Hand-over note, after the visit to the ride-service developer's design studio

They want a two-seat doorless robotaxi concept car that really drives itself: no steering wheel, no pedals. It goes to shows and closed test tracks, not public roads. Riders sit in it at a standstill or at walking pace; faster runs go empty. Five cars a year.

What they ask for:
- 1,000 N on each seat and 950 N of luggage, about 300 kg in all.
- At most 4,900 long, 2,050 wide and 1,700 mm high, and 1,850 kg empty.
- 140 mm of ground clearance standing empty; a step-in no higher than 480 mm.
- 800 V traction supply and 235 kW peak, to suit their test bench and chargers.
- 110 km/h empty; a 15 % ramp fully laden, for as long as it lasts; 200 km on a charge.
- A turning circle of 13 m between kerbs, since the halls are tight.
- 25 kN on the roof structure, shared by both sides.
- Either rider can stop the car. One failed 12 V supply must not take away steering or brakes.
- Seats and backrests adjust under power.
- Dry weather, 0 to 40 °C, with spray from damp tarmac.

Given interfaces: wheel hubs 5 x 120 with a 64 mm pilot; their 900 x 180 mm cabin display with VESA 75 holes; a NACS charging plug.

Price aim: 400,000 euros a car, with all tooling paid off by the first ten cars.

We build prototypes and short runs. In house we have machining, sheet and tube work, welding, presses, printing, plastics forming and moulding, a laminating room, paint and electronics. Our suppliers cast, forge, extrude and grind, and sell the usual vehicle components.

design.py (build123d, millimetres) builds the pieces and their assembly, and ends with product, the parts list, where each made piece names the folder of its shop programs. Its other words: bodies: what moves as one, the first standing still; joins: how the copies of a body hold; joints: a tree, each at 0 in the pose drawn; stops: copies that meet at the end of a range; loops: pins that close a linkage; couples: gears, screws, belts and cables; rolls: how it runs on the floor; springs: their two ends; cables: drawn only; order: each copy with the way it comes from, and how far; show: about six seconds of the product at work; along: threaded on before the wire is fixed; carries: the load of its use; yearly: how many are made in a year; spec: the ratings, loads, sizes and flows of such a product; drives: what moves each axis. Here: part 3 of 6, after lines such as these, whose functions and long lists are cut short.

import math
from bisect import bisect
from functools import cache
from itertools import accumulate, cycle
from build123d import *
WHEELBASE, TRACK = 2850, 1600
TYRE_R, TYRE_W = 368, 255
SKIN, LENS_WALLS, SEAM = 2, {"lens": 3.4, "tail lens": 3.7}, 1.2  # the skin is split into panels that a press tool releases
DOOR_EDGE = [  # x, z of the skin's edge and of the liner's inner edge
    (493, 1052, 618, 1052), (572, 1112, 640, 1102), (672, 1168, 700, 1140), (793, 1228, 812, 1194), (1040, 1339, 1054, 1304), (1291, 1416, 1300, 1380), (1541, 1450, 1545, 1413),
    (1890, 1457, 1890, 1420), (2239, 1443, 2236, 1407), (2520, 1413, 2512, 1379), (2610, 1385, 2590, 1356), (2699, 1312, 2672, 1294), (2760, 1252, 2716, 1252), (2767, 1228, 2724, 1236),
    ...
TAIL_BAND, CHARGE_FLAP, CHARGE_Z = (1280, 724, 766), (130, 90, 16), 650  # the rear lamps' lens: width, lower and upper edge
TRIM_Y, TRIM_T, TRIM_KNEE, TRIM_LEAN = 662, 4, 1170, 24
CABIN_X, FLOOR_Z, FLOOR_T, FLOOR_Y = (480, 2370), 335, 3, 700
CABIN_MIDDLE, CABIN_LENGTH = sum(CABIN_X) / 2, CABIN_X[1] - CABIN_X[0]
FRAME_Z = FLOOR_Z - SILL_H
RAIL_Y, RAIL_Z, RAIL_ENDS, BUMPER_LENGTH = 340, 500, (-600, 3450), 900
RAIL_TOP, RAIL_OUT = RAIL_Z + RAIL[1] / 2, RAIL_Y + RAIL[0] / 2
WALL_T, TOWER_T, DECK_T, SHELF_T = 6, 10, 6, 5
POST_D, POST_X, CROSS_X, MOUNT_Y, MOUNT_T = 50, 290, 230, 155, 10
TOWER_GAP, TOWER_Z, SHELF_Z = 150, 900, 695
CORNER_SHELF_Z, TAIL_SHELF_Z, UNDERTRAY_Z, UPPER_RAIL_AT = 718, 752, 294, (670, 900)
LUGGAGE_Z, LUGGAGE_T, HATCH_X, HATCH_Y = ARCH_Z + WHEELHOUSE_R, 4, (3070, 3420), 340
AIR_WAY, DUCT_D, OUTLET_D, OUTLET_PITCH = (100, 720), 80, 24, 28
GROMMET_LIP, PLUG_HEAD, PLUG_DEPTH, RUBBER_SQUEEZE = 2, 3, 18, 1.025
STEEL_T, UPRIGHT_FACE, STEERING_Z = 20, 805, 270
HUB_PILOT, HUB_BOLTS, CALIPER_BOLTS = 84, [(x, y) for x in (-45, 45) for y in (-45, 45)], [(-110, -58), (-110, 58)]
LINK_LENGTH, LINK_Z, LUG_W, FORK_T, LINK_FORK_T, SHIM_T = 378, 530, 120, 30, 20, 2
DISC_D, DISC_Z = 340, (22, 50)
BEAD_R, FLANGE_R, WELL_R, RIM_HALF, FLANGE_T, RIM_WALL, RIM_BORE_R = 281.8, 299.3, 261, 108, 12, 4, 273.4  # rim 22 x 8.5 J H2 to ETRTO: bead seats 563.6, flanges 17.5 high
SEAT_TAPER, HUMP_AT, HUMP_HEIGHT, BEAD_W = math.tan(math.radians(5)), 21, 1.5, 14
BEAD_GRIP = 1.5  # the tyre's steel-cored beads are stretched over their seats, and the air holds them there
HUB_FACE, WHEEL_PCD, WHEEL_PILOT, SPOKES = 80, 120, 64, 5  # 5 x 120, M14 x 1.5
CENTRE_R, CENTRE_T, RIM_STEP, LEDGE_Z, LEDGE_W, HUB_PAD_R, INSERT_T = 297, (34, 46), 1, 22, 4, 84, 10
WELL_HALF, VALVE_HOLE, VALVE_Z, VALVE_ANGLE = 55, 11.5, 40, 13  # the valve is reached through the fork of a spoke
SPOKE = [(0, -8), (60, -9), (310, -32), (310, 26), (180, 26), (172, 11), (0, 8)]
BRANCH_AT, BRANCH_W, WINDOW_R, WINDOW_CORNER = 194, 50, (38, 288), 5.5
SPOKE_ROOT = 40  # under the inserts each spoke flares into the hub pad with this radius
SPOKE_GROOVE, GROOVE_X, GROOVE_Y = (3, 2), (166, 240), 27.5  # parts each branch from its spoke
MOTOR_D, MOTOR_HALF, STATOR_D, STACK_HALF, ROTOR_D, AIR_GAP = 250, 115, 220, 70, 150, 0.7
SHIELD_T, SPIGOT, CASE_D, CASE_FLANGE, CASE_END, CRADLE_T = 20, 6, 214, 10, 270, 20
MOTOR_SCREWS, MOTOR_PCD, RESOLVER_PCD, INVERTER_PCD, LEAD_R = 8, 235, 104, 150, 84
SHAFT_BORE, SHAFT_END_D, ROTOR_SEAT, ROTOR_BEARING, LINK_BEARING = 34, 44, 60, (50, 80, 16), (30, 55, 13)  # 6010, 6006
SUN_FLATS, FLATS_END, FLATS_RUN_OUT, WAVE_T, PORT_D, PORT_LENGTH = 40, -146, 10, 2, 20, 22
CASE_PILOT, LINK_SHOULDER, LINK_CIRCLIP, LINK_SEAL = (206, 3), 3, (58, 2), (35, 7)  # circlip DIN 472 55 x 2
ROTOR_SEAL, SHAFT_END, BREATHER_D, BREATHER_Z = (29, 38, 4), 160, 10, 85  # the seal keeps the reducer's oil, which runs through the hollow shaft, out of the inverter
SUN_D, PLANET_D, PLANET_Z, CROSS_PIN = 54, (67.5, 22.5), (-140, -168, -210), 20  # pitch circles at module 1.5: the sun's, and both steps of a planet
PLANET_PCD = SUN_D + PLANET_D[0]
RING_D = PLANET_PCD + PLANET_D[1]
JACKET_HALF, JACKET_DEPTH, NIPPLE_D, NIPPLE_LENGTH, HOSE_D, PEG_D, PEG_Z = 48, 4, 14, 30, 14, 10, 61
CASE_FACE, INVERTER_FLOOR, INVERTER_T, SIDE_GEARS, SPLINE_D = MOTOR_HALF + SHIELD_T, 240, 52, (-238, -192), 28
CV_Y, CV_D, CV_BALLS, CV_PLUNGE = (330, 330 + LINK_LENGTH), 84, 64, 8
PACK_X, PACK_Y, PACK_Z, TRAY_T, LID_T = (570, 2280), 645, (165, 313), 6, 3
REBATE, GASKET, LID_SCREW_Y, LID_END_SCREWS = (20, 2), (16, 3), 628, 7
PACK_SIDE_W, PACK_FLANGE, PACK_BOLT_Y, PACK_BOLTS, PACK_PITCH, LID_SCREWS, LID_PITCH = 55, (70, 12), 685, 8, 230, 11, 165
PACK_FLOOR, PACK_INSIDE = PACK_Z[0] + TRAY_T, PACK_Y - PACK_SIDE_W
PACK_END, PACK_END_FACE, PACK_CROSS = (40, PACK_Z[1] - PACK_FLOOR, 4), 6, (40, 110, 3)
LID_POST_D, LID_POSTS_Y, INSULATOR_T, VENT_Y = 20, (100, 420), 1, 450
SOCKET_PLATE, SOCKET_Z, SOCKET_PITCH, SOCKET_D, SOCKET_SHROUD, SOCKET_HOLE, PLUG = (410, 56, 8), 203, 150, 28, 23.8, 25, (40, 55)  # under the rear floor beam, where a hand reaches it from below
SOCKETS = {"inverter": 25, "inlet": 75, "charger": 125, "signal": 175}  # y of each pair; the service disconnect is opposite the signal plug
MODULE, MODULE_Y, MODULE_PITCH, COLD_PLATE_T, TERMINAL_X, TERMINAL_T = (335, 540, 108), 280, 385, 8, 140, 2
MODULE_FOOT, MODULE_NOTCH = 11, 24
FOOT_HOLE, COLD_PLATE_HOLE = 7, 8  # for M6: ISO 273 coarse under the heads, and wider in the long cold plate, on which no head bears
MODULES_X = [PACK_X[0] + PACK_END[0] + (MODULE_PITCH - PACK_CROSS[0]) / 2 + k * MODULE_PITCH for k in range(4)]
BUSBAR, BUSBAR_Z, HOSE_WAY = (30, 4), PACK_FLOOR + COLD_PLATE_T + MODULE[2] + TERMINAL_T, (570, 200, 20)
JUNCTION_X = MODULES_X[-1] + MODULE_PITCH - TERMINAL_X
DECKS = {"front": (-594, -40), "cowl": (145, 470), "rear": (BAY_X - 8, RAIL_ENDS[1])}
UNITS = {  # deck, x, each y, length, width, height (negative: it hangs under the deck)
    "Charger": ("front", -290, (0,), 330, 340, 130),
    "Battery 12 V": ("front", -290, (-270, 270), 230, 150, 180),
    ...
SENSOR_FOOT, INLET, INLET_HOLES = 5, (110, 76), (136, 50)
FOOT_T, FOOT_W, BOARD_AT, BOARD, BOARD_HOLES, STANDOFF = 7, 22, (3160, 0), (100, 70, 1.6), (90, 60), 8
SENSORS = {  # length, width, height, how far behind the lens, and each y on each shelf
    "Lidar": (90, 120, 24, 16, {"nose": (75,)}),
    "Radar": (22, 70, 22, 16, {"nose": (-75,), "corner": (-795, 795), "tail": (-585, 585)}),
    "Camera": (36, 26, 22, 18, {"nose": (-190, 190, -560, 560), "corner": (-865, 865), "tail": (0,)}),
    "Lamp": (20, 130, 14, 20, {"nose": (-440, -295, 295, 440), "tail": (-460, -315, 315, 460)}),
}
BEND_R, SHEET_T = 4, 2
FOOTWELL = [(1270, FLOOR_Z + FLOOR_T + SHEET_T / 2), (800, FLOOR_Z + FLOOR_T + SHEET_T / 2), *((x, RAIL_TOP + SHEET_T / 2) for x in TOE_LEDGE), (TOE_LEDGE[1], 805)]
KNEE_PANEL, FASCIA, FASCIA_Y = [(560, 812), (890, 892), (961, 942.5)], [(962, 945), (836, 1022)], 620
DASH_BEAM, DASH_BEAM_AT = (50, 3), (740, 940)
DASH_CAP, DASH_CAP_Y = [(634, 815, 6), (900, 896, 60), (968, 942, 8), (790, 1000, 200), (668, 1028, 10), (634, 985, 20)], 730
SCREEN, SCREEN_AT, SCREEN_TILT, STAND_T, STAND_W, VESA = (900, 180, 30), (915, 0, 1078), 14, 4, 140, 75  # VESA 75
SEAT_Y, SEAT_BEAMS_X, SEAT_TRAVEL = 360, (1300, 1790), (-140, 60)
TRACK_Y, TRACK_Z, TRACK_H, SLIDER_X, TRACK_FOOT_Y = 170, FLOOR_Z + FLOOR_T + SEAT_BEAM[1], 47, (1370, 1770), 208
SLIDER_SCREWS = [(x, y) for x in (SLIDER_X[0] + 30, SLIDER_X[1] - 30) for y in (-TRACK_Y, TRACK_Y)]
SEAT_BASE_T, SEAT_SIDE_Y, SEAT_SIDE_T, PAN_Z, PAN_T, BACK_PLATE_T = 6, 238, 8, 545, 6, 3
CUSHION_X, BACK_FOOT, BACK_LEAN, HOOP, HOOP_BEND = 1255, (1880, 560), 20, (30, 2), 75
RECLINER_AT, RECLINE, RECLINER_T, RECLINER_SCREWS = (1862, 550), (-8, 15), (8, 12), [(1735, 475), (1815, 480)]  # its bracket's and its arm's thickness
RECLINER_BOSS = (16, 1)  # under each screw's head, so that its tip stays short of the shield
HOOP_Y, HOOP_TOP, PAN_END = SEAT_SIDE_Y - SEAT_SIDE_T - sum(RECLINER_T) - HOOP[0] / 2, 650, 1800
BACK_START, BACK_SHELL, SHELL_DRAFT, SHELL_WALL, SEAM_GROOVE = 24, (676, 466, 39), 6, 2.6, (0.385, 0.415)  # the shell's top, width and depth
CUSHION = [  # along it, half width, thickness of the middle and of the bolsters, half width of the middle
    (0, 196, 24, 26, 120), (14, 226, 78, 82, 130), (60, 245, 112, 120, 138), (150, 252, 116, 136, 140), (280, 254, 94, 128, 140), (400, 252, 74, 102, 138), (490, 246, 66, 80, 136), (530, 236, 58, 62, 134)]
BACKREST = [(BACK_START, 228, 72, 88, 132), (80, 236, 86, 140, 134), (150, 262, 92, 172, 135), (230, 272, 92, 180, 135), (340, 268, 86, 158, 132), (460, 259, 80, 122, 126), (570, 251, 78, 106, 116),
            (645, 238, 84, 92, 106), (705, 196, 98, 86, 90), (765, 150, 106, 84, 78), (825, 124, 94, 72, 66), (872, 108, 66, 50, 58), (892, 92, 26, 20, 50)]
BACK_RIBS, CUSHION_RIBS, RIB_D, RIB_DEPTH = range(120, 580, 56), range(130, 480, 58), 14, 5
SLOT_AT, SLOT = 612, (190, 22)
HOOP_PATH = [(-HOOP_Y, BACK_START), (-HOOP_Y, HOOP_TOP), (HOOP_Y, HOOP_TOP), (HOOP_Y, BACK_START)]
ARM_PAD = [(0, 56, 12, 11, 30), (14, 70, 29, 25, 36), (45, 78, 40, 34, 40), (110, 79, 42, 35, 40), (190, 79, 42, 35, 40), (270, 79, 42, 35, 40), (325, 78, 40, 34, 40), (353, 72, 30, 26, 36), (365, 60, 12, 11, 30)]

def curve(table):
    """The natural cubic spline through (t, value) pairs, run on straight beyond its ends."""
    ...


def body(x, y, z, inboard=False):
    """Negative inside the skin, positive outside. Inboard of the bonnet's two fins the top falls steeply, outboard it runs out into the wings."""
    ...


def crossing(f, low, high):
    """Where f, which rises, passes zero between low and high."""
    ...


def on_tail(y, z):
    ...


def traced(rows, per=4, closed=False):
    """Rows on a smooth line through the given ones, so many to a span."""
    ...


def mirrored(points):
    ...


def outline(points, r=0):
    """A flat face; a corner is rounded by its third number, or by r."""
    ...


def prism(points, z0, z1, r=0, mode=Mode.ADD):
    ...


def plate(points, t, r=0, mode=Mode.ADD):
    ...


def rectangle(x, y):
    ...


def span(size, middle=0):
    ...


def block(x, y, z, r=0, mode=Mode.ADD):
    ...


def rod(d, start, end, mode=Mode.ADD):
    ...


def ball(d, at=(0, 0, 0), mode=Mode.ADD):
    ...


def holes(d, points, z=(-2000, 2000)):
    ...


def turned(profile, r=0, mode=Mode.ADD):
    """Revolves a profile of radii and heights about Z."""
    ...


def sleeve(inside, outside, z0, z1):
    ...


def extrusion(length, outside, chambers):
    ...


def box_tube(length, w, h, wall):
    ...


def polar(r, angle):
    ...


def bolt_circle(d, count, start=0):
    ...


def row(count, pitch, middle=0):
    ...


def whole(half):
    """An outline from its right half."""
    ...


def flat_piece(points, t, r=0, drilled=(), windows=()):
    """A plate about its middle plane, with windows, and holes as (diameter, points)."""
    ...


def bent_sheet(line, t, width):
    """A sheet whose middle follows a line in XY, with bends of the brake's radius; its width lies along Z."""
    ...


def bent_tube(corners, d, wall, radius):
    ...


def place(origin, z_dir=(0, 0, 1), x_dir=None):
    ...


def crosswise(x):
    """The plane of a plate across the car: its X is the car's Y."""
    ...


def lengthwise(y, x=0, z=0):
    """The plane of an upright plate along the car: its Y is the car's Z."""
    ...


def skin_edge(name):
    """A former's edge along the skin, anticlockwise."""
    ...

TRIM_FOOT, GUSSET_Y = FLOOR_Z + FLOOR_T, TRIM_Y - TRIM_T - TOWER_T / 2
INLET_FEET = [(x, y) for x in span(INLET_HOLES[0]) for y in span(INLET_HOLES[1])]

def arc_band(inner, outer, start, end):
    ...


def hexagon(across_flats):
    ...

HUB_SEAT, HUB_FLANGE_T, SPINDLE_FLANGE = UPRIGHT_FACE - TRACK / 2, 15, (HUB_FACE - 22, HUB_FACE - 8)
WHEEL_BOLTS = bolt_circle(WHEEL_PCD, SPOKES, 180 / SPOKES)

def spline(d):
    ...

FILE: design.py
@cache
def make_brake_disc():
    (low, high), r = DISC_Z, DISC_D / 2
    with BuildPart() as piece:
        turned([(105, low), (r, low), (r, high), (90, high), (90, HUB_FACE), (WHEEL_PILOT / 2 + 0.1, HUB_FACE), (WHEEL_PILOT / 2 + 0.1, SPINDLE_FLANGE[1]), (82, SPINDLE_FLANGE[1]), (82, high - 7), (105, high - 7)])
        with Locations((0, 0, (low + high) / 2)), PolarLocations(138, 24):
            Box(70, 18, 10, mode=Mode.SUBTRACT)  # vents
        holes(15, WHEEL_BOLTS)
    return piece.part


@cache
def make_caliper():
    with BuildPart() as piece:
        prism([(-96, -76, 12), (-96, 76, 12), (-180, 76, 20), (-204, 30, 40), (-204, -30, 40), (-180, -76, 20)], HUB_SEAT, HUB_SEAT + HUB_FLANGE_T)
        prism([(-116, -64, 10), (-116, 64, 10), (-182, 64, 20), (-204, 24, 40), (-204, -24, 40), (-182, -64, 20)], HUB_SEAT + HUB_FLANGE_T, DISC_Z[1] + 26)
        rod(64, (-146, 0, HUB_SEAT), (-146, 0, HUB_SEAT - 40))
        holes(DISC_D + 6, [(0, 0)], (DISC_Z[0] - 0.3, DISC_Z[1] + 0.3))
        holes(12, CALIPER_BOLTS, (HUB_SEAT, HUB_SEAT + HUB_FLANGE_T))
    return piece.part


# ---------------------------------------------------------------- wheels
def barrel_section():
    """A drop well 20.8 deep, and on each side a safety hump, a tapered bead seat and a J flange."""
    edge, hump, ledge = RIM_HALF + FLANGE_T, RIM_HALF - HUMP_AT, BEAD_R - HUMP_AT * SEAT_TAPER
    half = [(WELL_R, WELL_HALF, 5), (ledge, WELL_HALF + 8, 5), (ledge, hump - 10), (ledge + HUMP_HEIGHT, hump - 5, 8), (ledge, hump), (BEAD_R, RIM_HALF), (FLANGE_R, RIM_HALF, 9), (FLANGE_R, edge),
            (RIM_BORE_R, edge), (RIM_BORE_R, WELL_HALF + 11), (WELL_R - RIM_WALL, WELL_HALF + 3)]
    return half + [(r, -z, *more) for r, z, *more in half[::-1]]


@cache
def make_wheel_barrel():
    with BuildPart() as piece:
        turned(barrel_section())
        rod(VALVE_HOLE, *((*polar(r, VALVE_ANGLE), VALVE_Z) for r in (WELL_R - 10, WELL_R + 2)), mode=Mode.SUBTRACT)
    return piece.part


@cache
def make_valve():
    """From the barrel's inside, toward the hub."""
    r = VALVE_HOLE * RUBBER_SQUEEZE / 2
    with BuildPart() as piece:
        turned([(0, -RIM_WALL - 5), (9.5, -RIM_WALL - 5), (9.5, -RIM_WALL), (r, -RIM_WALL), (r, 0), (7, 0), (5, 18), (4, 18), (4, 32), (0, 32)])
    return piece.part


@cache
def wheel_windows(outside=WINDOW_R[1], corner=WINDOW_CORNER):
    """The large and the small window between a spoke, its branch and the next spoke."""
    pitch = 360 / SPOKES
    branch = Pos(BRANCH_AT, 0) * Rot(0, 0, pitch) * outline(rectangle((0, 300), span(BRANCH_W)))
    sector = arc_band(WINDOW_R[0], outside, 0, pitch).cut(outline(SPOKE), Rot(0, 0, pitch) * outline(SPOKE), branch)
    return [face.fillet_2d(corner, face.vertices()) for face in sorted(sector.faces(), key=lambda face: -face.area) if face.area > 40 * corner ** 2]


def inset(face, by):
    return Face(face.outer_wire().offset_2d(-by))


CENTRE_SEAT, CENTRE_LIP = RIM_BORE_R - 0.1, RIM_HALF + FLANGE_T - HUB_FACE


def wheel_opening():
    """What goes right through under an insert, inside its ledge."""
    sector = wheel_windows(CENTRE_SEAT - 2, WINDOW_CORNER + LEDGE_W)[0]
    opening = inset(sector, LEDGE_W).cut(Face(Wire.make_circle(HUB_PAD_R))).face()
    return opening.fillet_2d(SPOKE_ROOT, [v for v in opening.vertices() if math.hypot(v.X, v.Y) < HUB_PAD_R + 0.1])


def wheel_face(r):
    """The height of the centre's dished face."""
    return CENTRE_T[0] + (CENTRE_T[1] - RIM_STEP - CENTRE_T[0]) * (r - WINDOW_R[0]) / (WINDOW_R[1] - WINDOW_R[0])


def groove_floor():
    return [(x, GROOVE_Y, wheel_face(math.hypot(x, GROOVE_Y)) - SPOKE_GROOVE[1]) for x in GROOVE_X]


def spoke_groove():
    return lengthwise(GROOVE_Y) * outline([(x, z) for x, _, z in groove_floor()] + [(x, CENTRE_T[1]) for x in GROOVE_X[::-1]])


@cache
def make_wheel_centre():
    (large, small), opening = wheel_windows(), wheel_opening()
    with BuildPart() as piece:
        turned([(WHEEL_PILOT / 2, 0), (CENTRE_SEAT, 0), (CENTRE_SEAT, CENTRE_LIP), (CENTRE_R, CENTRE_LIP), (CENTRE_R, CENTRE_T[1]), (WINDOW_R[1], CENTRE_T[1]), (WINDOW_R[1], CENTRE_T[1] - RIM_STEP), (WINDOW_R[0], CENTRE_T[0]), (WHEEL_PILOT / 2, CENTRE_T[0])])
        for k in range(SPOKES):
            turn = Rot(0, 0, 360 * k / SPOKES)
            extrude([turn * small, turn * opening, Pos(0, 0, LEDGE_Z) * turn * large], CENTRE_T[1], dir=(0, 0, 1), mode=Mode.SUBTRACT)
            extrude(turn * spoke_groove(), SPOKE_GROOVE[0] / 2, both=True, mode=Mode.SUBTRACT)
        holes(15, WHEEL_BOLTS)
    return piece.part


@cache
def make_wheel_insert():
    with BuildPart() as piece:
        extrude(inset(wheel_windows(RIM_BORE_R)[0], 0.4), INSERT_T / 2, both=True)
        holes(31, WHEEL_BOLTS[:1])
    return piece.part


@cache
def make_centre_cap():
    r = WHEEL_PILOT / 2 - 0.15
    with BuildPart() as piece:
        turned([(r - 3, 10), (r - 0.6, 10), (r, 11), (r, CENTRE_T[0]), (r - 3, CENTRE_T[0] + 2), (0, CENTRE_T[0] + 2), (0, CENTRE_T[0] - 1), (r - 3, CENTRE_T[0] - 1)])
    return piece.part


@cache
def make_tyre():
    w, heel = TYRE_W / 2, (BEAD_R - BEAD_GRIP, RIM_HALF)
    toe = (heel[0] - BEAD_W * SEAT_TAPER, RIM_HALF - BEAD_W)
    tread = [p for z in (62, 22) for p in ((TYRE_R, z + 5), (TYRE_R - 6, z + 4), (TYRE_R - 6, z - 4), (TYRE_R, z - 5))]
    outside = [toe, heel, (FLANGE_R + 0.5, RIM_HALF), (FLANGE_R + 0.5, w - 5), (FLANGE_R + 4, w - 2), (316, w), (330, w - 0.5), (TYRE_R, w - 6, 26), *tread]
    inside = [toe, (FLANGE_R + 4, toe[1]), (314, w - 12), (TYRE_R - 24, w - 15), (TYRE_R - 12, w - 28)]
    with BuildPart() as piece:
        turned(outside + [(r, -z, *more) for r, z, *more in outside[::-1] + inside[1:]] + inside[:0:-1])
        with Locations((0, 0, w - 22), (0, 0, 22 - w)), PolarLocations(TYRE_R + 1, 64):
            Box(14, 5, 52, mode=Mode.SUBTRACT)  # shoulder grooves
    return piece.part

# ---------------------------------------------------------------- coaxial drive unit and half shafts
MOTOR = Plane((WHEELBASE, 0, TYRE_R), x_dir=(1, 0, 0), z_dir=(0, 1, 0))
MOTOR_BOLTS, RESOLVER_SCREWS, INVERTER_SCREWS = bolt_circle(MOTOR_PCD, MOTOR_SCREWS, 22.5), bolt_circle(RESOLVER_PCD, 2), [polar(INVERTER_PCD / 2, angle) for angle in row(3, 95)]
PHASE_WAYS, PHASE_SCREWS = ([polar(LEAD_R, angle) for angle in row(count, pitch, -90)] for count, pitch in ((3, 15), (2, 64)))
INVERTER_WAYS = [polar(LEAD_R - 10, angle) for angle in row(5, 26, 180)]  # coolant in, plus, signals, minus, coolant out
COOLER_WAYS = [INVERTER_WAYS[0], (LEAD_R - 10, 0)]
JACKET_PORTS, STATOR_PEGS = [((way, 0, 0), 0) for way in (-1, 1)], [((0, way, 0), PEG_Z) for way in (-1, 1)]  # radial direction, and place along the axis
BREATHERS = [((0, -1, 0), BREATHER_Z)]  # on top, over the winding heads
BEARING_FACE, PILOT_FLOOR, PORT_TIP = MOTOR_HALF - SPIGOT, CASE_FACE - CASE_PILOT[1], CASE_END + PORT_LENGTH
LINK_SEAT = (INVERTER_FLOOR + LINK_SHOULDER, INVERTER_FLOOR + LINK_SHOULDER + LINK_BEARING[2])
LINK_GROOVE = (LINK_SEAT[1], LINK_SEAT[1] + LINK_CIRCLIP[1] + 0.15)


def radial_holes(d, where, radii):
    for way, z in where:
        rod(d, *(Vector(way) * r + (0, 0, z) for r in radii), mode=Mode.SUBTRACT)


@cache
def make_motor_housing():
    r, bore = MOTOR_D / 2, STATOR_D / 2
    with BuildPart() as piece:
        turned([(bore + 1, -MOTOR_HALF), (r, -MOTOR_HALF), (r, MOTOR_HALF), (bore + 1, MOTOR_HALF), (bore, MOTOR_HALF - 1), (bore, BEARING_FACE - 4), (bore - 4, BEARING_FACE - 4),
                (bore - 4, STACK_HALF), (bore, STACK_HALF), (bore, 1 - MOTOR_HALF)])
        for z in ((-MOTOR_HALF, 24 - MOTOR_HALF), (MOTOR_HALF - 24, MOTOR_HALF)):
            holes(8, MOTOR_BOLTS, z)
        radial_holes(NIPPLE_D, JACKET_PORTS, (bore - 2, r + 2))
        radial_holes(PEG_D, STATOR_PEGS, (bore - 2, r + 2))
        radial_holes(BREATHER_D, BREATHERS, (bore - 6, r + 2))
    return piece.part


@cache
def make_end_shield():
    """Its recess centres the reducer or the inverter's housing on the rotor, and its bore the resolver."""
    seat, shoulder, spigot = ROTOR_BEARING[1] / 2, ROTOR_BEARING[2] - SPIGOT, STATOR_D / 2 - 0.03
    pilot, floor = CASE_PILOT[0] / 2, SHIELD_T - CASE_PILOT[1]
    with BuildPart() as piece:
        turned([(seat + 0.5, -SPIGOT), (spigot - 1, -SPIGOT), (spigot, 1 - SPIGOT), (spigot, 0), (MOTOR_D / 2, 0), (MOTOR_D / 2, SHIELD_T), (pilot, SHIELD_T), (pilot, floor), (seat - 5, floor),
                (seat - 5, shoulder), (seat, shoulder), (seat, 0.5 - SPIGOT)])
        holes(9, MOTOR_BOLTS)
        holes(16, PHASE_WAYS)
        holes(5, RESOLVER_SCREWS + PHASE_SCREWS)
    return piece.part


@cache
def make_stator():
    """In its cooling jacket, which has an O-ring each side of the channel. The warm housing lets go of it, so two screws peg it."""
    bore, r = ROTOR_D / 2 + AIR_GAP, STATOR_D / 2
    with BuildPart() as piece:
        sleeve(2 * bore, STATOR_D + 0.09, -STACK_HALF, STACK_HALF)
        turned(rectangle((bore + 2, 102), span(2 * STACK_HALF + 56)), 8)  # winding heads
        turned(rectangle((r - JACKET_DEPTH, r + 1), span(2 * JACKET_HALF)), mode=Mode.SUBTRACT)
        radial_holes(PEG_D + 0.2, STATOR_PEGS, (r - 6, r + 1))
    return piece.part


@cache
def make_nipple():
    with BuildPart() as piece:
        turned([(0, -14), (NIPPLE_D / 2, -14), (NIPPLE_D / 2, 0), (5, 0), (5, NIPPLE_LENGTH - 6), (5.7, NIPPLE_LENGTH - 6), (5, NIPPLE_LENGTH), (0, NIPPLE_LENGTH)])
        prism(hexagon(19), 0, 6)
        holes(8, [(0, 0)])
    return piece.part


@cache
def make_breather():
    """Motor and inverter breathe through the membrane under its cap as they warm and cool."""
    with BuildPart() as piece:
        rod(BREATHER_D, (0, 0, 0), (0, 0, -15))
        prism(hexagon(14), 0, 5)
        rod(13, (0, 0, 5), (0, 0, 10))
        holes(5, [(0, 0)], (-15, 8))
        cross_way = [(x, 0, 6.5) for x in span(14)]
        rod(2, *cross_way, mode=Mode.SUBTRACT)
    return piece.part


@cache
def make_rotor_shaft():
    journal, end, seat = ROTOR_BEARING[0] / 2, SHAFT_END_D / 2, ROTOR_SEAT / 2
    past = BEARING_FACE + ROTOR_BEARING[2] + 2
    seal, floor = ROTOR_SEAL[1] / 2, SHAFT_END - ROTOR_SEAL[2]
    with BuildPart() as piece:
        turned([(SHAFT_BORE / 2, -165), (end - 1, -165), (end, -164), (end, -past), (journal - 1, -past), (journal, 1 - past), (journal, WAVE_T - BEARING_FACE), (seat - 1, WAVE_T - BEARING_FACE), (seat - 1, -STACK_HALF - 1),
                (seat, -STACK_HALF), (seat, STACK_HALF), (seat + 4, STACK_HALF), (seat + 4, STACK_HALF + 10), (seat - 1, STACK_HALF + 10), (seat - 1, BEARING_FACE), (journal, BEARING_FACE),
                (journal, past - 1), (journal - 1, past), (end, past), (end, SHAFT_END - 1), (end - 1, SHAFT_END),
                (seal + 0.5, SHAFT_END), (seal, SHAFT_END - 0.5), (seal, floor), (SHAFT_BORE / 2, floor)])
        for side in (-1, 1):  # two flats drive the sun gear
            cut = rectangle(span(2 * FLATS_RUN_OUT, side * (SUN_FLATS / 2 + FLATS_RUN_OUT)), (-190, FLATS_END + FLATS_RUN_OUT))
            extrude(Plane.YZ * outline(cut, FLATS_RUN_OUT - 0.01), end, both=True, mode=Mode.SUBTRACT)
    return piece.part


@cache
def make_sun_gear():
    """Teeth left off"""
    with BuildPart() as piece:
        sleeve(SHAFT_END_D - 0.04, SUN_D - 0.1, -165, -139)
        for side in (-1, 1):
            block(span(24), span(4, side * (SUN_FLATS / 2 + 2.05)), (-165, FLATS_END - 0.2))
    return piece.part


def case_outside(bore):
    pilot, nose = CASE_PILOT[0] / 2 - 0.075, PILOT_FLOOR + 0.3
    return [(bore, nose), (pilot, nose), (pilot, CASE_FACE), (MOTOR_D / 2, CASE_FACE), (MOTOR_D / 2, CASE_FACE + CASE_FLANGE), (CASE_D / 2, CASE_FACE + CASE_FLANGE),
            (CASE_D / 2, CASE_END - 4), (CASE_D / 2 - 4, CASE_END)]


def hose_barbs(points, start, way):
    for x, y in points:
        rod(12, (x, y, way * start), (x, y, way * PORT_TIP))
        rod(HOSE_D, (x, y, way * (PORT_TIP - 6)), (x, y, way * (PORT_TIP - 2)))


@cache
def make_inverter_housing():
    """The link shaft pushes its bearing against the shoulder; the circlip holds it the other way."""
    seat, wall, low = LINK_BEARING[1] / 2, CASE_D / 2 - 8, LINK_SEAT[0]
    groove = rectangle((seat, LINK_CIRCLIP[0] / 2), LINK_GROOVE[::-1])
    with BuildPart() as piece:
        turned([*case_outside(wall), (seat, CASE_END), *groove, (seat, low), (seat - 4, low), (seat - 4, INVERTER_FLOOR), (wall, INVERTER_FLOOR)])
        holes(9, MOTOR_BOLTS)
        holes(6.6, INVERTER_SCREWS)
        holes(PORT_D, INVERTER_WAYS)
    return piece.part


@cache
def make_bearing_circlip():
    with BuildPart() as piece:
        extrude(arc_band(LINK_CIRCLIP[0] / 2 - 4.5, LINK_CIRCLIP[0] / 2, 15, 345), LINK_CIRCLIP[1] / 2, both=True)
    return piece.part


@cache
def make_inverter():
    """Its three sockets and two hose barbs reach out through the housing's floor, on O-rings; its three phase pins plug in as the housing goes on."""
    face = INVERTER_FLOOR - INVERTER_T
    with BuildPart() as piece:
        sleeve(64, 190, face, INVERTER_FLOOR)
        for k, (x, y) in enumerate(INVERTER_WAYS):
            rod(PORT_D - 0.3, (x, y, INVERTER_FLOOR), (x, y, PORT_TIP if 0 < k < 4 else CASE_END))
        hose_barbs(INVERTER_WAYS[::4], CASE_END, 1)
        for x, y in PHASE_WAYS:
            rod(10, (x, y, face), (x, y, face - 22))
        holes(6, INVERTER_SCREWS, (INVERTER_FLOOR - 14, INVERTER_FLOOR))
    return piece.part


@cache
def make_phase_block():
    """Takes the stator's leads and the resolver's before the inverter goes on."""
    top = INVERTER_FLOOR - INVERTER_T - 2
    with BuildPart() as piece:
        for half, z in ((38, PILOT_FLOOR + FOOT_T), (26, top)):
            extrude(Pos(0, 0, PILOT_FLOOR) * arc_band(LEAD_R - 12, LEAD_R + 12, *span(2 * half, -90)), z - PILOT_FLOOR, dir=(0, 0, 1))
        holes(10.05, PHASE_WAYS, (top - 24, top))
        holes(5.5, PHASE_SCREWS)
    return piece.part


@cache
def make_resolver_stator():
    with BuildPart() as piece:
        sleeve(60, 88, PILOT_FLOOR, PILOT_FLOOR + 20)
        sleeve(60, RESOLVER_PCD + 14, PILOT_FLOOR, PILOT_FLOOR + 4)
        sleeve(60, ROTOR_BEARING[1] - 10.04, PILOT_FLOOR - 3, PILOT_FLOOR)
        holes(5.5, RESOLVER_SCREWS)
    return piece.part


@cache
def make_reducer_case():
    """Closed, with its own oil and lip seals. The fixed ring gear meshes with the planets' small steps."""
    seal, bore, ring = SHAFT_END_D / 2 + 0.1, CASE_D / 2 - 9, (2 - PLANET_Z[1], -2 - PLANET_Z[2])
    inside = [(20.1, CASE_END), (20.1, CASE_END - 12), (bore, CASE_END - 12), (bore, ring[1]), (RING_D / 2, ring[1]), (RING_D / 2, ring[0]), (bore, ring[0]), (bore, CASE_FACE + 3), (seal, CASE_FACE + 3)]
    with BuildPart() as piece:
        turned([(r, -z) for r, z in case_outside(seal) + inside])
        hose_barbs(COOLER_WAYS, CASE_END, -1)
        holes(9, MOTOR_BOLTS)
    return piece.part


@cache
def make_planet_carrier():
    """With its three stepped planets, round the differential's cage, cross pin and two pinions; teeth left off"""
    (left, right), middle = SIDE_GEARS, sum(SIDE_GEARS) / 2
    with BuildPart() as piece:
        turned([(20.2, 12.1 - CASE_END), (44, 12.1 - CASE_END), (44, PLANET_Z[2] - 14), (80, PLANET_Z[2] - 14), (80, PLANET_Z[2]), (44, PLANET_Z[2]), (44, PLANET_Z[1] - 1), (20.2, PLANET_Z[1] - 1)])
        holes(70.2, [(0, 0)], (left - 12.1, right + 12.1))
        for x, y in bolt_circle(PLANET_PCD, 3, 90):
            for d, start, end in zip(PLANET_D, PLANET_Z, PLANET_Z[1:]):
                rod(d - 0.1, (x, y, start), (x, y, end))
        rod(CROSS_PIN, (-40, 0, middle), (40, 0, middle))
        for side in (-1, 1):
            add(Solid.make_cone(10.8, 22.8, 12, Plane((20 * side, 0, middle), z_dir=(side, 0, 0))))
    return piece.part


@cache
def make_side_gear():
    with BuildPart() as piece:
        turned([(0, -12), (35, -12), (35, -3), (20, 12), (0, 12)])
        prism(spline(SPLINE_D + 0.1), -12, 12, mode=Mode.SUBTRACT)
    return piece.part


@cache
def make_cradle():
    foot, r = FRAME_Z + MOUNT_T - TYRE_R, MOTOR_D / 2 + 8
    with BuildPart() as piece:
        plate(whole([(CROSS_X + 28, foot), (CROSS_X + 28, foot + 50, 20), (r - 20, 60)]), CRADLE_T)
        rod(2 * r, (0, 0, -CRADLE_T / 2), (0, 0, CRADLE_T / 2))
        holes(CASE_D + 1, [(0, 0)])
        holes(9, MOTOR_BOLTS)
        for x in (-CROSS_X, CROSS_X):
            rod(10, (x, foot, 0), (x, foot + 26, 0), mode=Mode.SUBTRACT)
    return piece.part


def joint_bell(way, plunge=0):
    """The outer race of a constant-velocity joint about its centre, open toward +Z or -Z. In a plunging one the cage slides so far each way."""
    turned([(r, z * way) for r, z in [(0, -44 - plunge), (24, -44 - plunge), (CV_D / 2, -22 - plunge), (CV_D / 2, 16), (0, 16)]])
    race, ends = 70.1, [(0, 0, z) for z in span(2 * plunge)]
    ball(race, ends[0], Mode.SUBTRACT)
    if plunge:
        rod(race, *ends, Mode.SUBTRACT)
        ball(race, ends[1], Mode.SUBTRACT)


@cache
def inner_joint(gear_z):
    """Its stub reaches the side gear. The right one runs through the rotor and its seal, and is relieved up to its bearing's seat, behind which is the outer seal's land."""
    side = math.copysign(1, gear_z - sum(SIDE_GEARS) / 2)
    tip = side * gear_z - 12 - CV_Y[0]
    steps = [(LINK_SEAL[0], LINK_SEAT[1] - CV_Y[0]), (LINK_BEARING[0], LINK_SEAT[0] - 1 - CV_Y[0]), (ROTOR_SEAL[0], tip + 24.1)] if side > 0 else [(40, tip + 24.1)]
    with BuildPart() as piece:
        joint_bell(1, CV_PLUNGE)
        for d, end in steps:
            rod(d, (0, 0, -44), (0, 0, end))
        prism(spline(SPLINE_D), tip + 0.5, tip + 24.1)
    return piece.part


@cache
def make_outer_joint():
    middle = TRACK / 2 - CV_Y[1]
    back, face = middle + HUB_SEAT - STEEL_T - 6.1, middle + SPINDLE_FLANGE[0] + 6
    with BuildPart() as piece:
        joint_bell(-1)
        rod(48, (0, 0, 44), (0, 0, back))
        prism(spline(SPLINE_D), back, face - 1)
        rod(20, (0, 0, face - 1), (0, 0, face + 26))
    return piece.part


@cache
def make_joint_cage():
    with BuildPart() as piece:
        ball(70)
        ball(52.1, mode=Mode.SUBTRACT)
        block(span(80), span(80), span(26), mode=Mode.INTERSECT)
    return piece.part


@cache
def make_half_shaft():
    end = LINK_LENGTH / 2
    boot = [(r, end - 30 - 9 * k) for k, r in enumerate((36, 27, 33, 23, 28, 19, 22, 14))]
    half = [*boot[::-1], (14, end - 30), (14, end)]
    with BuildPart() as piece:
        turned([(0, -end), *((r, -z) for r, z in half[::-1]), *half, (0, end)])
        for z in (-end, end):
            ball(52, (0, 0, z))
    return piece.part


# ---------------------------------------------------------------- battery
PACK_LENGTH = PACK_X[1] - PACK_X[0]
LID_HOLES = [(x, y) for x in row(LID_SCREWS, LID_PITCH) for y in span(2 * LID_SCREW_Y)] + [(x, y) for x in span(PACK_LENGTH - REBATE[0]) for y in row(LID_END_SCREWS, LID_PITCH)]
MODULE_HOLES = [(x, y) for x in span(MODULE[0] - MODULE_NOTCH) for y in span(MODULE[1] - MODULE_NOTCH)]
JUNCTION_HOLES = [(x, y) for x in (-45, 25) for y in (-200, 200)]
PLATE_HOLES = [(x, y + middle) for middle in (-MODULE_Y, MODULE_Y) for x, y in MODULE_HOLES]
PACK_SCREWS = [*((x, PLATE_HOLES) for x in MODULES_X), (JUNCTION_X, JUNCTION_HOLES)]


@cache
def make_pack_tray():
    return flat_piece(rectangle(span(PACK_LENGTH), span(2 * PACK_Y + 12)), TRAY_T, drilled=[(6, [(x + middle - CABIN_MIDDLE, y) for middle, points in PACK_SCREWS for x, y in points])])


@cache
def make_pack_lid():
    return flat_piece(rectangle(span(PACK_LENGTH), span(2 * PACK_Y)), LID_T, drilled=[(6.6, LID_HOLES)])


@cache
def make_lid_gasket():
    x, y = PACK_LENGTH - 2 * PACK_END[0] + REBATE[0], 2 * PACK_INSIDE + REBATE[0]
    return flat_piece(rectangle(span(x + GASKET[0]), span(y + GASKET[0])), GASKET[1], windows=[rectangle(span(x - GASKET[0]), span(y - GASKET[0]))])


def rebated(inside):
    """The step in which the gasket is squeezed by a third, when the lid lies on metal."""
    return [(inside + REBATE[0], PACK_Z[1]), (inside + REBATE[0], PACK_Z[1] - REBATE[1]), (inside, PACK_Z[1] - REBATE[1])]


def pack_end_section():
    half, wall = PACK_END[0] / 2, PACK_END[2]
    return [(-half, PACK_FLOOR), (half, PACK_FLOOR), (half, PACK_Z[1]), *rebated(-half)], [rectangle((wall - half, half - PACK_END_FACE), (PACK_FLOOR + wall, PACK_Z[1] - 6))]


def pack_side_section():
    edge, low = PACK_Y + PACK_FLANGE[0], FRAME_Z - PACK_FLANGE[1]
    outside = [(PACK_INSIDE, PACK_FLOOR), (PACK_Y, PACK_FLOOR), (PACK_Y, low), (edge, low), (edge, FRAME_Z), (PACK_Y, FRAME_Z), (PACK_Y, PACK_Z[1]), *rebated(PACK_INSIDE)]
    return outside, [rectangle((PACK_INSIDE + 6, PACK_Y - 6), z) for z in ((PACK_FLOOR + 6, low + 3), (FRAME_Z - 3, PACK_Z[1] - 8))]


@cache
def make_pack_side():
    with BuildPart() as piece:
        extrusion(PACK_LENGTH, *pack_side_section())
        holes(11, [(x, PACK_BOLT_Y) for x in row(PACK_BOLTS, PACK_PITCH)])
        holes(6, [(x, LID_SCREW_Y) for x in row(LID_SCREWS, LID_PITCH)], (PACK_Z[1] - 8, PACK_Z[1]))
    return piece.part


def pierce(ways):
    for y, z, d in ways:
        for x in (-y, y):
            rod(d, *((x, w, z) for w in span(PACK_END[0])), mode=Mode.SUBTRACT)


@cache
def make_pack_end():
    with BuildPart() as piece:
        extrusion(2 * PACK_INSIDE, *pack_end_section())
        pierce([HOSE_WAY])
        holes(6, [(x, (PACK_END[0] - REBATE[0]) / 2) for x in row(LID_END_SCREWS, LID_PITCH)], (PACK_Z[1] - 6, PACK_Z[1]))
    return piece.part


SOCKET_PINS = [(side * y, 0) for y in SOCKETS.values() for side in (-1, 1)]
SOCKET_SCREWS = [(y, z) for y in row(3, SOCKET_PITCH) for z in span(38)]


@cache
def make_socket_end():
    """The pack's rear end, which takes the socket plate and the vents."""
    face = PACK_END[0] / 2
    with BuildPart() as piece:
        add(make_pack_end())
        pierce([(VENT_Y, *HOSE_WAY[1:]), *((y, SOCKET_Z, SOCKET_HOLE) for y in SOCKETS.values())])
        for y, z in SOCKET_SCREWS:
            rod(5, *((y, w, SOCKET_Z + z) for w in (face, face - PACK_END_FACE)), mode=Mode.SUBTRACT)
    return piece.part


SOCKET_DEPTH = PACK_X[1] - JUNCTION_X - 30


@cache
def make_socket_plate():
    """Seals on the pack's end; its shrouded pins plug into the junction block."""
    width, height, t = SOCKET_PLATE
    with BuildPart() as piece:
        block(span(width), span(height), (0, t), 6)
        for x, y in SOCKET_PINS:
            rod(SOCKET_D, (x, y, t), (x, y, t + 20))
            rod(SOCKET_SHROUD, (x, y, 0), (x, y, -SOCKET_DEPTH))
        holes(5.5, SOCKET_SCREWS)
    return piece.part


@cache
def make_pack_plug():
    (d, length), t = PLUG, SOCKET_PLATE[2]
    with BuildPart() as piece:
        turned([(SOCKET_D / 2 + 0.05, t), (d / 2 - 2, t), (d / 2 - 2, t + 10), (d / 2, t + 10), (d / 2, t + 34), (12, t + length), (0, t + length), (0, t + 20), (SOCKET_D / 2 + 0.05, t + 20)])
    return piece.part


COUPLING_HEAD, PANEL_NUT_T, COUPLING_TIPS = 8, 6, (-PACK_END[0] - 28, 34)


@cache
def pack_fitting(hose):
    """A hose coupling or a vent, from the pack's outer face, on which its head seals."""
    with BuildPart() as piece:
        prism(hexagon(27), 0, COUPLING_HEAD)
        rod(HOSE_WAY[2], (0, 0, 0), (0, 0, -PACK_END[0] - PANEL_NUT_T - 2))
        if hose:
            rod(12, *((0, 0, z) for z in COUPLING_TIPS))
        rod(22, (0, 0, COUPLING_HEAD), (0, 0, COUPLING_HEAD + 10))
        holes(8, [(0, 0)], (COUPLING_TIPS[0], COUPLING_TIPS[1] if hose else COUPLING_HEAD))
    return piece.part


@cache
def make_fitting_nut():
    with BuildPart() as piece:
        prism(hexagon(26), 0, PANEL_NUT_T)
        holes(HOSE_WAY[2], [(0, 0)])
    return piece.part


LID_POST_Z = (PACK_FLOOR + PACK_CROSS[1], PACK_Z[1] - INSULATOR_T)


@cache
def make_lid_post():
    """Stands on a cross member, and keeps the lid off the terminals."""
    with BuildPart() as piece:
        rod(LID_POST_D, (0, 0, 0), (0, 0, LID_POST_Z[1] - LID_POST_Z[0]))
    return piece.part


@cache
def make_lid_insulator():
    return flat_piece(rectangle(span(PACK_LENGTH - 2 * PACK_END[0] - 4), span(2 * PACK_INSIDE - 4)), INSULATOR_T, 6)


@cache
def make_pack_cross_member():
    y, z, d = HOSE_WAY
    with BuildPart() as piece:
        box_tube(2 * PACK_INSIDE, *PACK_CROSS)
        pierce([(y, z - PACK_FLOOR - PACK_CROSS[1] / 2, d)])
    return piece.part


@cache
def make_cold_plate():
    return flat_piece(rectangle(span(MODULE[0]), span(2 * MODULE_Y + MODULE[1])), COLD_PLATE_T, 6, [(COLD_PLATE_HOLE, PLATE_HOLES)])


def terminals(points, z):
    for x, y in points:
        block(span(40, x), span(40, y), (z, z + TERMINAL_T))
    holes(8, points, (z + TERMINAL_T - 12, z + TERMINAL_T))


@cache
def make_module():
    length, width, height = MODULE
    with BuildPart() as piece:
        block(span(length), span(width), (0, height), 6)
        with Locations((0, 0, height)), GridLocations(1, 42, 1, 12):
            Box(220, 2, 6, mode=Mode.SUBTRACT)  # between the cells
        for x, y in MODULE_HOLES:
            block(span(MODULE_NOTCH, x), span(MODULE_NOTCH, y), (MODULE_FOOT, height), mode=Mode.SUBTRACT)
        holes(FOOT_HOLE, MODULE_HOLES)
        terminals([(-TERMINAL_X, 0), (TERMINAL_X, 0)], height)
    return piece.part


@cache
def make_junction_block():
    top = BUSBAR_Z - TERMINAL_T - PACK_FLOOR
    with BuildPart() as piece:
        block((-60, 40), span(2 * MODULE_Y + 80), (0, top), 8)
        terminals([(0, -MODULE_Y), (0, MODULE_Y)], top)
        block((-40, 40), span(250), (top, top + 20), 4)
        holes(14, JUNCTION_HOLES, (COLD_PLATE_T + MODULE_FOOT, top))
        holes(FOOT_HOLE, JUNCTION_HOLES)
        for y, _ in SOCKET_PINS:
            rod(SOCKET_SHROUD + 0.1, *((x, y, SOCKET_Z - PACK_FLOOR) for x in (29, 40)), mode=Mode.SUBTRACT)
    return piece.part


@cache
def busbar(length):
    return flat_piece(rectangle(span(length + BUSBAR[0]), span(BUSBAR[0])), BUSBAR[1], 6, [(9, [(-length / 2, 0), (length / 2, 0)])])


# ---------------------------------------------------------------- equipment on its decks
def unit_feet(name):
    length, width = UNITS[name][3:5]
    return [(x, y) for x in span(length + FOOT_W) for y in ([0] if width < 160 else span(width - 60))]


def deck_screws(name):
    _, x, ys, *_ = UNITS[name]
    return [(x + dx, y + dy) for y in ys for dx, dy in unit_feet(name)]


BOARD_SCREWS = [(x, y) for x in span(BOARD_HOLES[0]) for y in span(BOARD_HOLES[1])]


@cache
def deck(name):
    screws = [p for unit, row_ in UNITS.items() if row_[0] == name for p in deck_screws(unit)]
    posts = [(3, [(BOARD_AT[0] + x, BOARD_AT[1] + y) for x, y in BOARD_SCREWS])] * (name == "rear")
    return flat_piece(rectangle(DECKS[name], span(2 * RAIL_OUT - 16)), DECK_T, 8, [(5, screws), *posts])


@cache
def unit(name):
    """A bought unit on its foot plate, with the ribs of its case."""
    length, width, height = *UNITS[name][3:5], abs(UNITS[name][5])
    with BuildPart() as piece:
        block(span(length + 2 * FOOT_W), span(width), (0, FOOT_T), 6)
        block(span(length), span(width), (0, height), 10)
        with Locations((0, 0, height)), GridLocations(1, width / 7, 1, 5):
            Box(length - 30, 8, 12, mode=Mode.SUBTRACT)
        holes(5.5, unit_feet(name))
    return piece.part


@cache
def make_stop_board():
    with BuildPart() as piece:
        block(span(BOARD[0]), span(BOARD[1]), (0, BOARD[2]))
        holes(3.2, BOARD_SCREWS)
    return piece.part


@cache
def make_standoff():
    with BuildPart() as piece:
        sleeve(3.2, 6, 0, STANDOFF)
    return piece.part


def sensor_holes(name):
    return [(SENSORS[name][0] - 7, y) for y in span(SENSORS[name][1] - 12)]


SENSOR_SHELVES = {  # the face that they are screwed to, whether they stand or hang, which way they look, and how far out the search for the lens starts
    "nose": (SHELF_Z + SHELF_T, 1, -1, 500), "corner": (CORNER_SHELF_Z + SHELF_T, 1, -1, 300), "tail": (TAIL_SHELF_Z, -1, 1, 3400)}


def sensor_places(name, shelves=SENSOR_SHELVES):
    return [sensor_place(name, shelf, y) for shelf in shelves for y in SENSORS[name][4].get(shelf, ())]


def sensor_screws(shelves=SENSOR_SHELVES):
    return [at * Pos(*hole, SENSOR_FOOT) for name in SENSORS for at in sensor_places(name, shelves) for hole in sensor_holes(name)]


@cache
def sensor(name):
    """Looks along -X from its origin."""
    length, width, height = SENSORS[name][:3]
    with BuildPart() as piece:
        block((4, length), span(width), (0, height), 2)
        block((0, 4), span(width - 10), (3, height - 3))
        holes(8, sensor_holes(name), (SENSOR_FOOT, height))
        holes(4.5, sensor_holes(name))
    return piece.part


def sensor_place(name, shelf, y):
    """Square to the lens."""
    z, up, way, near = SENSOR_SHELVES[shelf]
    lens = lambda at: Vector(way * crossing(lambda s: body(way * s, at, z + 7 * up), near, near + 500), at, z)
    inward = Vector(0, 0, way).cross(lens(y + 5) - lens(y - 5)).normalized()
    return place(lens(y) + inward * SENSORS[name][3], (0, 0, up), tuple(inward))


INLET_BACK = crosswise(RAIL_ENDS[1] + WALL_T).location * Pos(0, CHARGE_Z)


def inlet_depth():
    return on_tail(CHARGE_FLAP[0] / 4, CHARGE_Z).X - INLET_BACK.position.X


@cache
def make_charge_inlet():
    """From the tail former to its flap."""
    with BuildPart() as piece:
        block(span(INLET_HOLES[0] + FOOT_W), span(INLET[1]), (0, FOOT_T), 6)
        block(*map(span, INLET), (0, inlet_depth()), 12)
        block(span(INLET[0] - 40), span(INLET[1] - 30), (inlet_depth() - 40, inlet_depth()), 20, Mode.SUBTRACT)
        holes(5.5, INLET_FEET)
    return piece.part


@cache
def make_charge_flap():
    width, height, corner = CHARGE_FLAP
    with BuildPart() as piece:
        block(span(width - 2 * SEAM), span(height - 2 * SEAM), (inlet_depth(), inlet_depth() + SKIN), corner - SEAM)
    return piece.part


# ---------------------------------------------------------------- cabin trim and dashboard
def door_opening(first, last):
    """The liner's inner edge in side view, between two rows of the door edge."""
    rows = traced(DOOR_EDGE, 2, closed=True)
    return [rows[i][2:] for i in range(2 * first, 2 * last + 1)]


TRIM_SEAM = 27


@cache
def make_kick_trim():
    edge = door_opening(TRIM_SEAM, len(DOOR_EDGE) - 1)
    return flat_piece([(CABIN_X[0], TRIM_FOOT), (edge[0][0] - SEAM, TRIM_FOOT), (edge[0][0] - SEAM, edge[0][1]), *edge[1:], (CABIN_X[0], edge[-1][1])], TRIM_T)


@cache
def make_quarter_trim():
    edge, floor = door_opening(16, TRIM_SEAM), LUGGAGE_Z + LUGGAGE_T
    return flat_piece([(edge[-1][0], TRIM_FOOT), (CABIN_X[1], TRIM_FOOT), (CABIN_X[1], floor), (3440, floor), (3420, 1030), (3270, TRIM_KNEE), (edge[0][0], TRIM_KNEE), *edge], TRIM_T)


@cache
def make_upper_trim():
    edge = door_opening(12, 15) + [(2480, TRIM_KNEE)]
    points = [(3268, TRIM_KNEE), (3170, 1276, 30), (3200, 1325), (2690, 1388), (2660, 1370), (2712, 1310), *edge]
    return flat_piece([(x, (z - TRIM_KNEE) / math.cos(math.radians(TRIM_LEAN)), *r) for x, z, *r in points], TRIM_T)


OUTLETS = [(y + u, AIR_WAY[1] + v) for y in span(2 * AIR_WAY[0]) for u, v in [(0, 0), *bolt_circle(2 * OUTLET_PITCH, 6)]]


@cache
def make_footwell():
    with BuildPart() as piece:
        bent_sheet(FOOTWELL, SHEET_T, 2 * (TRIM_Y - TRIM_T) - 2)
        for y, z in OUTLETS:
            rod(OUTLET_D, *((x, z, y) for x in span(2 * SHEET_T, FOOTWELL[-1][0])), mode=Mode.SUBTRACT)
    return piece.part


@cache
def make_knee_panel():
    with BuildPart() as piece:
        bent_sheet(KNEE_PANEL, SHEET_T, 2 * FASCIA_Y)
    return piece.part


@cache
def make_fascia():
    return flat_piece(rectangle(span(math.dist(*FASCIA)), span(2 * FASCIA_Y)), SHEET_T)


@cache
def make_dash_bracket():
    return flat_piece([(CABIN_X[0], 806), (560, 806), (893, 886), (970, 944, 4), (836, 1026), *skin_edge("dash")], WALL_T)


@cache
def make_dash_beam():
    with BuildPart() as piece:
        sleeve(DASH_BEAM[0] - 2 * DASH_BEAM[1], DASH_BEAM[0], *span(2 * FASCIA_Y))
    return piece.part


@cache
def make_screen_bracket():
    """From the dash beam to the back of the fascia, under the screen's stand"""
    (a, b), (x, z) = (complex(*p) for p in FASCIA), DASH_BEAM_AT
    edge = [a + (b - a) * share + 1j * (b - a) / abs(b - a) * SHEET_T / 2 for share in (0.12, 0.9)]
    return flat_piece([(x + 8, z - 32), *((p.real, p.imag) for p in edge), (x + 8, z + 32)], WALL_T, drilled=[(DASH_BEAM[0] + 0.1, [DASH_BEAM_AT])])


@cache
def make_dash_cap_left():
    """A wedge that narrows outward from the dash bracket, hollow behind."""
    depth, middle = DASH_CAP_Y - FASCIA_Y - WALL_T, complex(*DASH_CAP[0][:2]) + complex(8, 110)

    def section(z, share):
        return Pos(0, 0, z) * outline([((p := (complex(x, y) - middle) * share + middle).real, p.imag, r * share) for x, y, r in DASH_CAP])
    with BuildPart() as piece:
        loft([section(0, 1), section(0.6 * depth, 0.97), section(0.92 * depth, 0.9), section(depth, 0.82)])
        extrude(inset(section(0, 0.86), 5), depth - 12, dir=(0, 0, 1), mode=Mode.SUBTRACT)
    return piece.part


@cache
def make_dash_cap_right():
    with BuildPart() as piece:
        add(make_dash_cap_left().mirror(Plane.XY))
    return piece.part


SCREEN_BACK = Plane(SCREEN_AT, x_dir=(0, 1, 0), z_dir=(polar(1, SCREEN_TILT)[0], 0, polar(1, SCREEN_TILT)[1]))
SCREEN_SCREWS = [(x, y) for x in span(VESA) for y in span(VESA, -12)]


@cache
def make_screen():
    width, height, depth = SCREEN
    with BuildPart() as piece:
        loft([outline(rectangle(span(width - 70), span(height - 56)), 6), Pos(0, 0, depth - 12) * outline(rectangle(span(width), span(height)), 10)])
        block(span(width), span(height), (depth - 12, depth), 10)
        block(span(width - 16), span(height - 16), (depth - 1, depth), 4, Mode.SUBTRACT)
        holes(4, SCREEN_SCREWS, (0, 10))
    return piece.part


@cache
def make_display():
    return flat_piece(rectangle(span(SCREEN[0] - 18.4), span(SCREEN[1] - 18.4)), 1, 3)


def stand_line():
    """The screen's stand in side view: up behind the screen from a foot that lies on the fascia."""
    a, b = (complex(*p) for p in FASCIA)
    slope, up = (b - a) / abs(b - a), complex(*polar(1, 90 + SCREEN_TILT))
    foot, back = a - 1j * slope * (SHEET_T + STAND_T) / 2, complex(SCREEN_AT[0], SCREEN_AT[2]) + 1j * up * STAND_T / 2
    corner = back + up * ((foot - back) / slope).imag / (up / slope).imag
    return [(p.real, p.imag) for p in (corner - slope * 30, corner, back + up * 40)]


@cache
def make_screen_stand():
    with BuildPart() as piece:
        bent_sheet(stand_line(), STAND_T, STAND_W)
        for x, y in SCREEN_SCREWS:
            rod(4.5, *(lengthwise(0).to_local_coords(SCREEN_BACK.from_local_coords((x, y, z))) for z in (1, -1 - STAND_T)), mode=Mode.SUBTRACT)
    return piece.part


# ---------------------------------------------------------------- seats and armrest
BACK = Plane((BACK_FOOT[0], 0, BACK_FOOT[1]), x_dir=(polar(1, BACK_LEAN)[1], 0, polar(1, BACK_LEAN)[0]), z_dir=(-polar(1, BACK_LEAN)[0], 0, polar(1, BACK_LEAN)[1]))  # X up the backrest, Z forward
SEAT_BASE_Z = TRACK_Z + TRACK_H


def split_bezier(points, t):
    """The control points of a Bezier curve's two parts."""
    first, second = [], []
    while points:
        first, second = first + points[:1], points[-1:] + second
        points = [a + (b - a) * t for a, b in zip(points, points[1:])]
    return first, second

def upholstery(sections):
    """A pad with a flat back: two bolsters with a seam along each, and a middle panel between two more."""
    wires = []
    for u, w, middle, bolster, inner in sections:
        side = [Vector(u, v, t) for v, t in ((w, 0), (w - 3, 0.75 * bolster), (w - 8, 1.22 * bolster), (0.6 * w + 0.4 * inner, 1.08 * bolster), (inner + 12, middle + 4), (inner, middle - 3))]
        wall, top = (split_bezier(side, t)[k] for k, t in enumerate(SEAM_GROOVE))
        seam_ = Vector(u, 0.9 * top[0].Y + 0.1 * wall[-1].Y, wall[-1].Z)
        right = [wall, [wall[-1], seam_], [seam_, top[0]], top]
        lines_ = [*right, [top[-1], Vector(u, 0, middle + 3), *mirrored(top[-1:])], *(mirrored(line)[::-1] for line in right[::-1])]
        wires.append(Wire([*(Edge.make_bezier(*line) for line in lines_), Edge.make_line((u, -w, 0), (u, w, 0))]))
    add(Solid.make_loft(wires))


def ribs(sections, stations):
    """The grooves that divide a pad's middle panel."""
    middle, inner = (curve([(section[0], section[k]) for section in sections]) for k in (2, 4))
    for u in stations:
        z, half = middle(u) - RIB_DEPTH, inner(u) - 6
        extrude(Plane.XZ * outline([(u, z - 4, 2), (u + RIB_D, z + 14), (u - RIB_D, z + 14)]), half, both=True, mode=Mode.SUBTRACT)


def slot_outline(grow=0):
    return [(*p, SLOT[1] / 2 - 1) for p in rectangle(span(SLOT[1] + grow, SLOT_AT), span(SLOT[0] + grow))]


@cache
def make_cushion():
    with BuildPart() as piece:
        upholstery(CUSHION)
        ribs(CUSHION, CUSHION_RIBS)
    return piece.part


@cache
def make_backrest():
    with BuildPart() as piece:
        upholstery(BACKREST)
        ribs(BACKREST, BACK_RIBS)
        loft([outline(slot_outline()), Pos(0, 0, 130) * outline(slot_outline(8))], mode=Mode.SUBTRACT)
    return piece.part


@cache
def make_arm_pad():
    with BuildPart() as piece:
        upholstery(ARM_PAD)
    return piece.part


@cache
def make_seat_pan():
    return flat_piece(rectangle((CUSHION_X + 30, PAN_END), span(2 * SEAT_SIDE_Y - 2)), PAN_T, 20, [(24, SLIDER_SCREWS)])


@cache
def make_back_plate():
    half = [(w - 3, u) for u, w, *_ in BACKREST[:-1]]
    return flat_piece([(u, v) for v, u in whole(half)], BACK_PLATE_T, windows=[slot_outline(2), *([(*p, 20) for p in rectangle(span(56, u), span(300))] for u in row(5, 96, 320))])


@cache
def make_back_hoop():
    with BuildPart() as piece:
        bent_tube([(u, v, 0) for v, u in HOOP_PATH], *HOOP, HOOP_BEND)
    return piece.part


def shell_form(wall=0, beyond=0):
    """The outside of a back shell or its inside, which is also its tool; Z runs rearward from the back plate."""
    (top, width, depth), taper = BACK_SHELL, math.tan(math.radians(SHELL_DRAFT))
    plan = outline(rectangle((BACK_START - 120, top - wall + beyond * taper), span(width + 2 * (beyond * taper - wall))), 70 - wall + beyond * taper)
    form = Solid.extrude_taper(Pos(0, 0, -beyond) * plan, (0, 0, depth - wall + beyond), SHELL_DRAFT)
    return form.fillet(10 - wall, form.edges().group_by(Axis.Z)[-1])


@cache
def make_back_shell():
    with BuildPart() as piece:
        add(shell_form())
        add(shell_form(SHELL_WALL), mode=Mode.SUBTRACT)
        split(bisect_by=Plane.YZ.offset(BACK_START))
    return piece.part


RECLINER, STOP_PIN = lengthwise(0, *RECLINER_AT), (28, -90)
RECLINER_FEET, RECLINER_Y = [(x - RECLINER_AT[0], z - RECLINER_AT[1]) for x, z in RECLINER_SCREWS], SEAT_SIDE_Y - SEAT_SIDE_T


@cache
def make_recliner():
    """Its two brackets, the cross shaft, and the motor that turns the eccentric gear in each."""
    (x0, y0), (x1, y1) = RECLINER_FEET
    with BuildPart() as piece:
        for side in (-1, 1):
            z = sorted((side * RECLINER_Y, side * (RECLINER_Y - RECLINER_T[0])))
            prism([(x0 - 16, y0 - 16, 14), (x1 + 24, y1 - 16, 30), (38, -20, 40), (38, 38, 36), (-38, 38, 36), (-38, -24, 20), (x0 - 16, y0 + 20, 14)], *z)
            rod(10, *((*polar(*STOP_PIN), side * y) for y in (RECLINER_Y, RECLINER_Y - sum(RECLINER_T))))
            for foot in RECLINER_FEET:
                rod(RECLINER_BOSS[0], *((*foot, side * y) for y in (RECLINER_Y, RECLINER_Y - RECLINER_T[0] - RECLINER_BOSS[1])))
        rod(20, (0, 0, -RECLINER_Y), (0, 0, RECLINER_Y))
        rod(56, (0, 0, 50), (0, 0, 170))
        holes(9, RECLINER_FEET)
    return piece.part


@cache
def make_recliner_arm():
    """Welded along the hoop; the pin in its slot ends the travel."""
    back, (r, angle), t = -BACK_PLATE_T - HOOP[0], STOP_PIN, RECLINER_T[1] - 0.1
    corners = ((-58, back + 4, 30), (160, back + 4, 8), (160, -BACK_PLATE_T - 1, 8), (BACK_START - 3, -BACK_PLATE_T - 1, 0), (BACK_START - 3, 56, 30), (-58, 56, 30))
    with BuildPart() as piece:
        plate([(*tuple(RECLINER.to_local_coords(BACK.from_local_coords((u, 0, w))))[:2], radius) for u, w, radius in corners], t)
        extrude(arc_band(r - 5.05, r + 5.05, *(angle + end for end in RECLINE)), t / 2, both=True, mode=Mode.SUBTRACT)
        holes(10.1, [polar(r, angle + end) for end in RECLINE])
        holes(20.1, [(0, 0)])
    return piece.part


@cache
def make_seat_side():
    """Carries the pan and the recliner."""
    low, top = SEAT_BASE_Z + SEAT_BASE_T, PAN_Z - PAN_T
    points = [(SLIDER_X[0] - 20, low, 10), (SLIDER_X[1] + 20, low, 40), (RECLINER_AT[0] - 16, low + 50, 30), (RECLINER_AT[0] - 16, top, 10), (CUSHION_X + 66, top)]
    return flat_piece(points, SEAT_SIDE_T, drilled=[(8, RECLINER_SCREWS)], windows=[[(*p, 20) for p in rectangle((1420, 1690), (low + 28, PAN_Z - 32))]])


@cache
def make_seat_base():
    return flat_piece(rectangle(SLIDER_X, span(2 * SEAT_SIDE_Y)), SEAT_BASE_T, 6, [(9, SLIDER_SCREWS)], [[(*p, 30) for p in rectangle((SLIDER_X[0] + 60, SLIDER_X[1] - 60), span(260))]])


TRACK_X = (SLIDER_X[0] + SEAT_TRAVEL[0] - 0.05, SLIDER_X[1] + SEAT_TRAVEL[1] + 0.05)
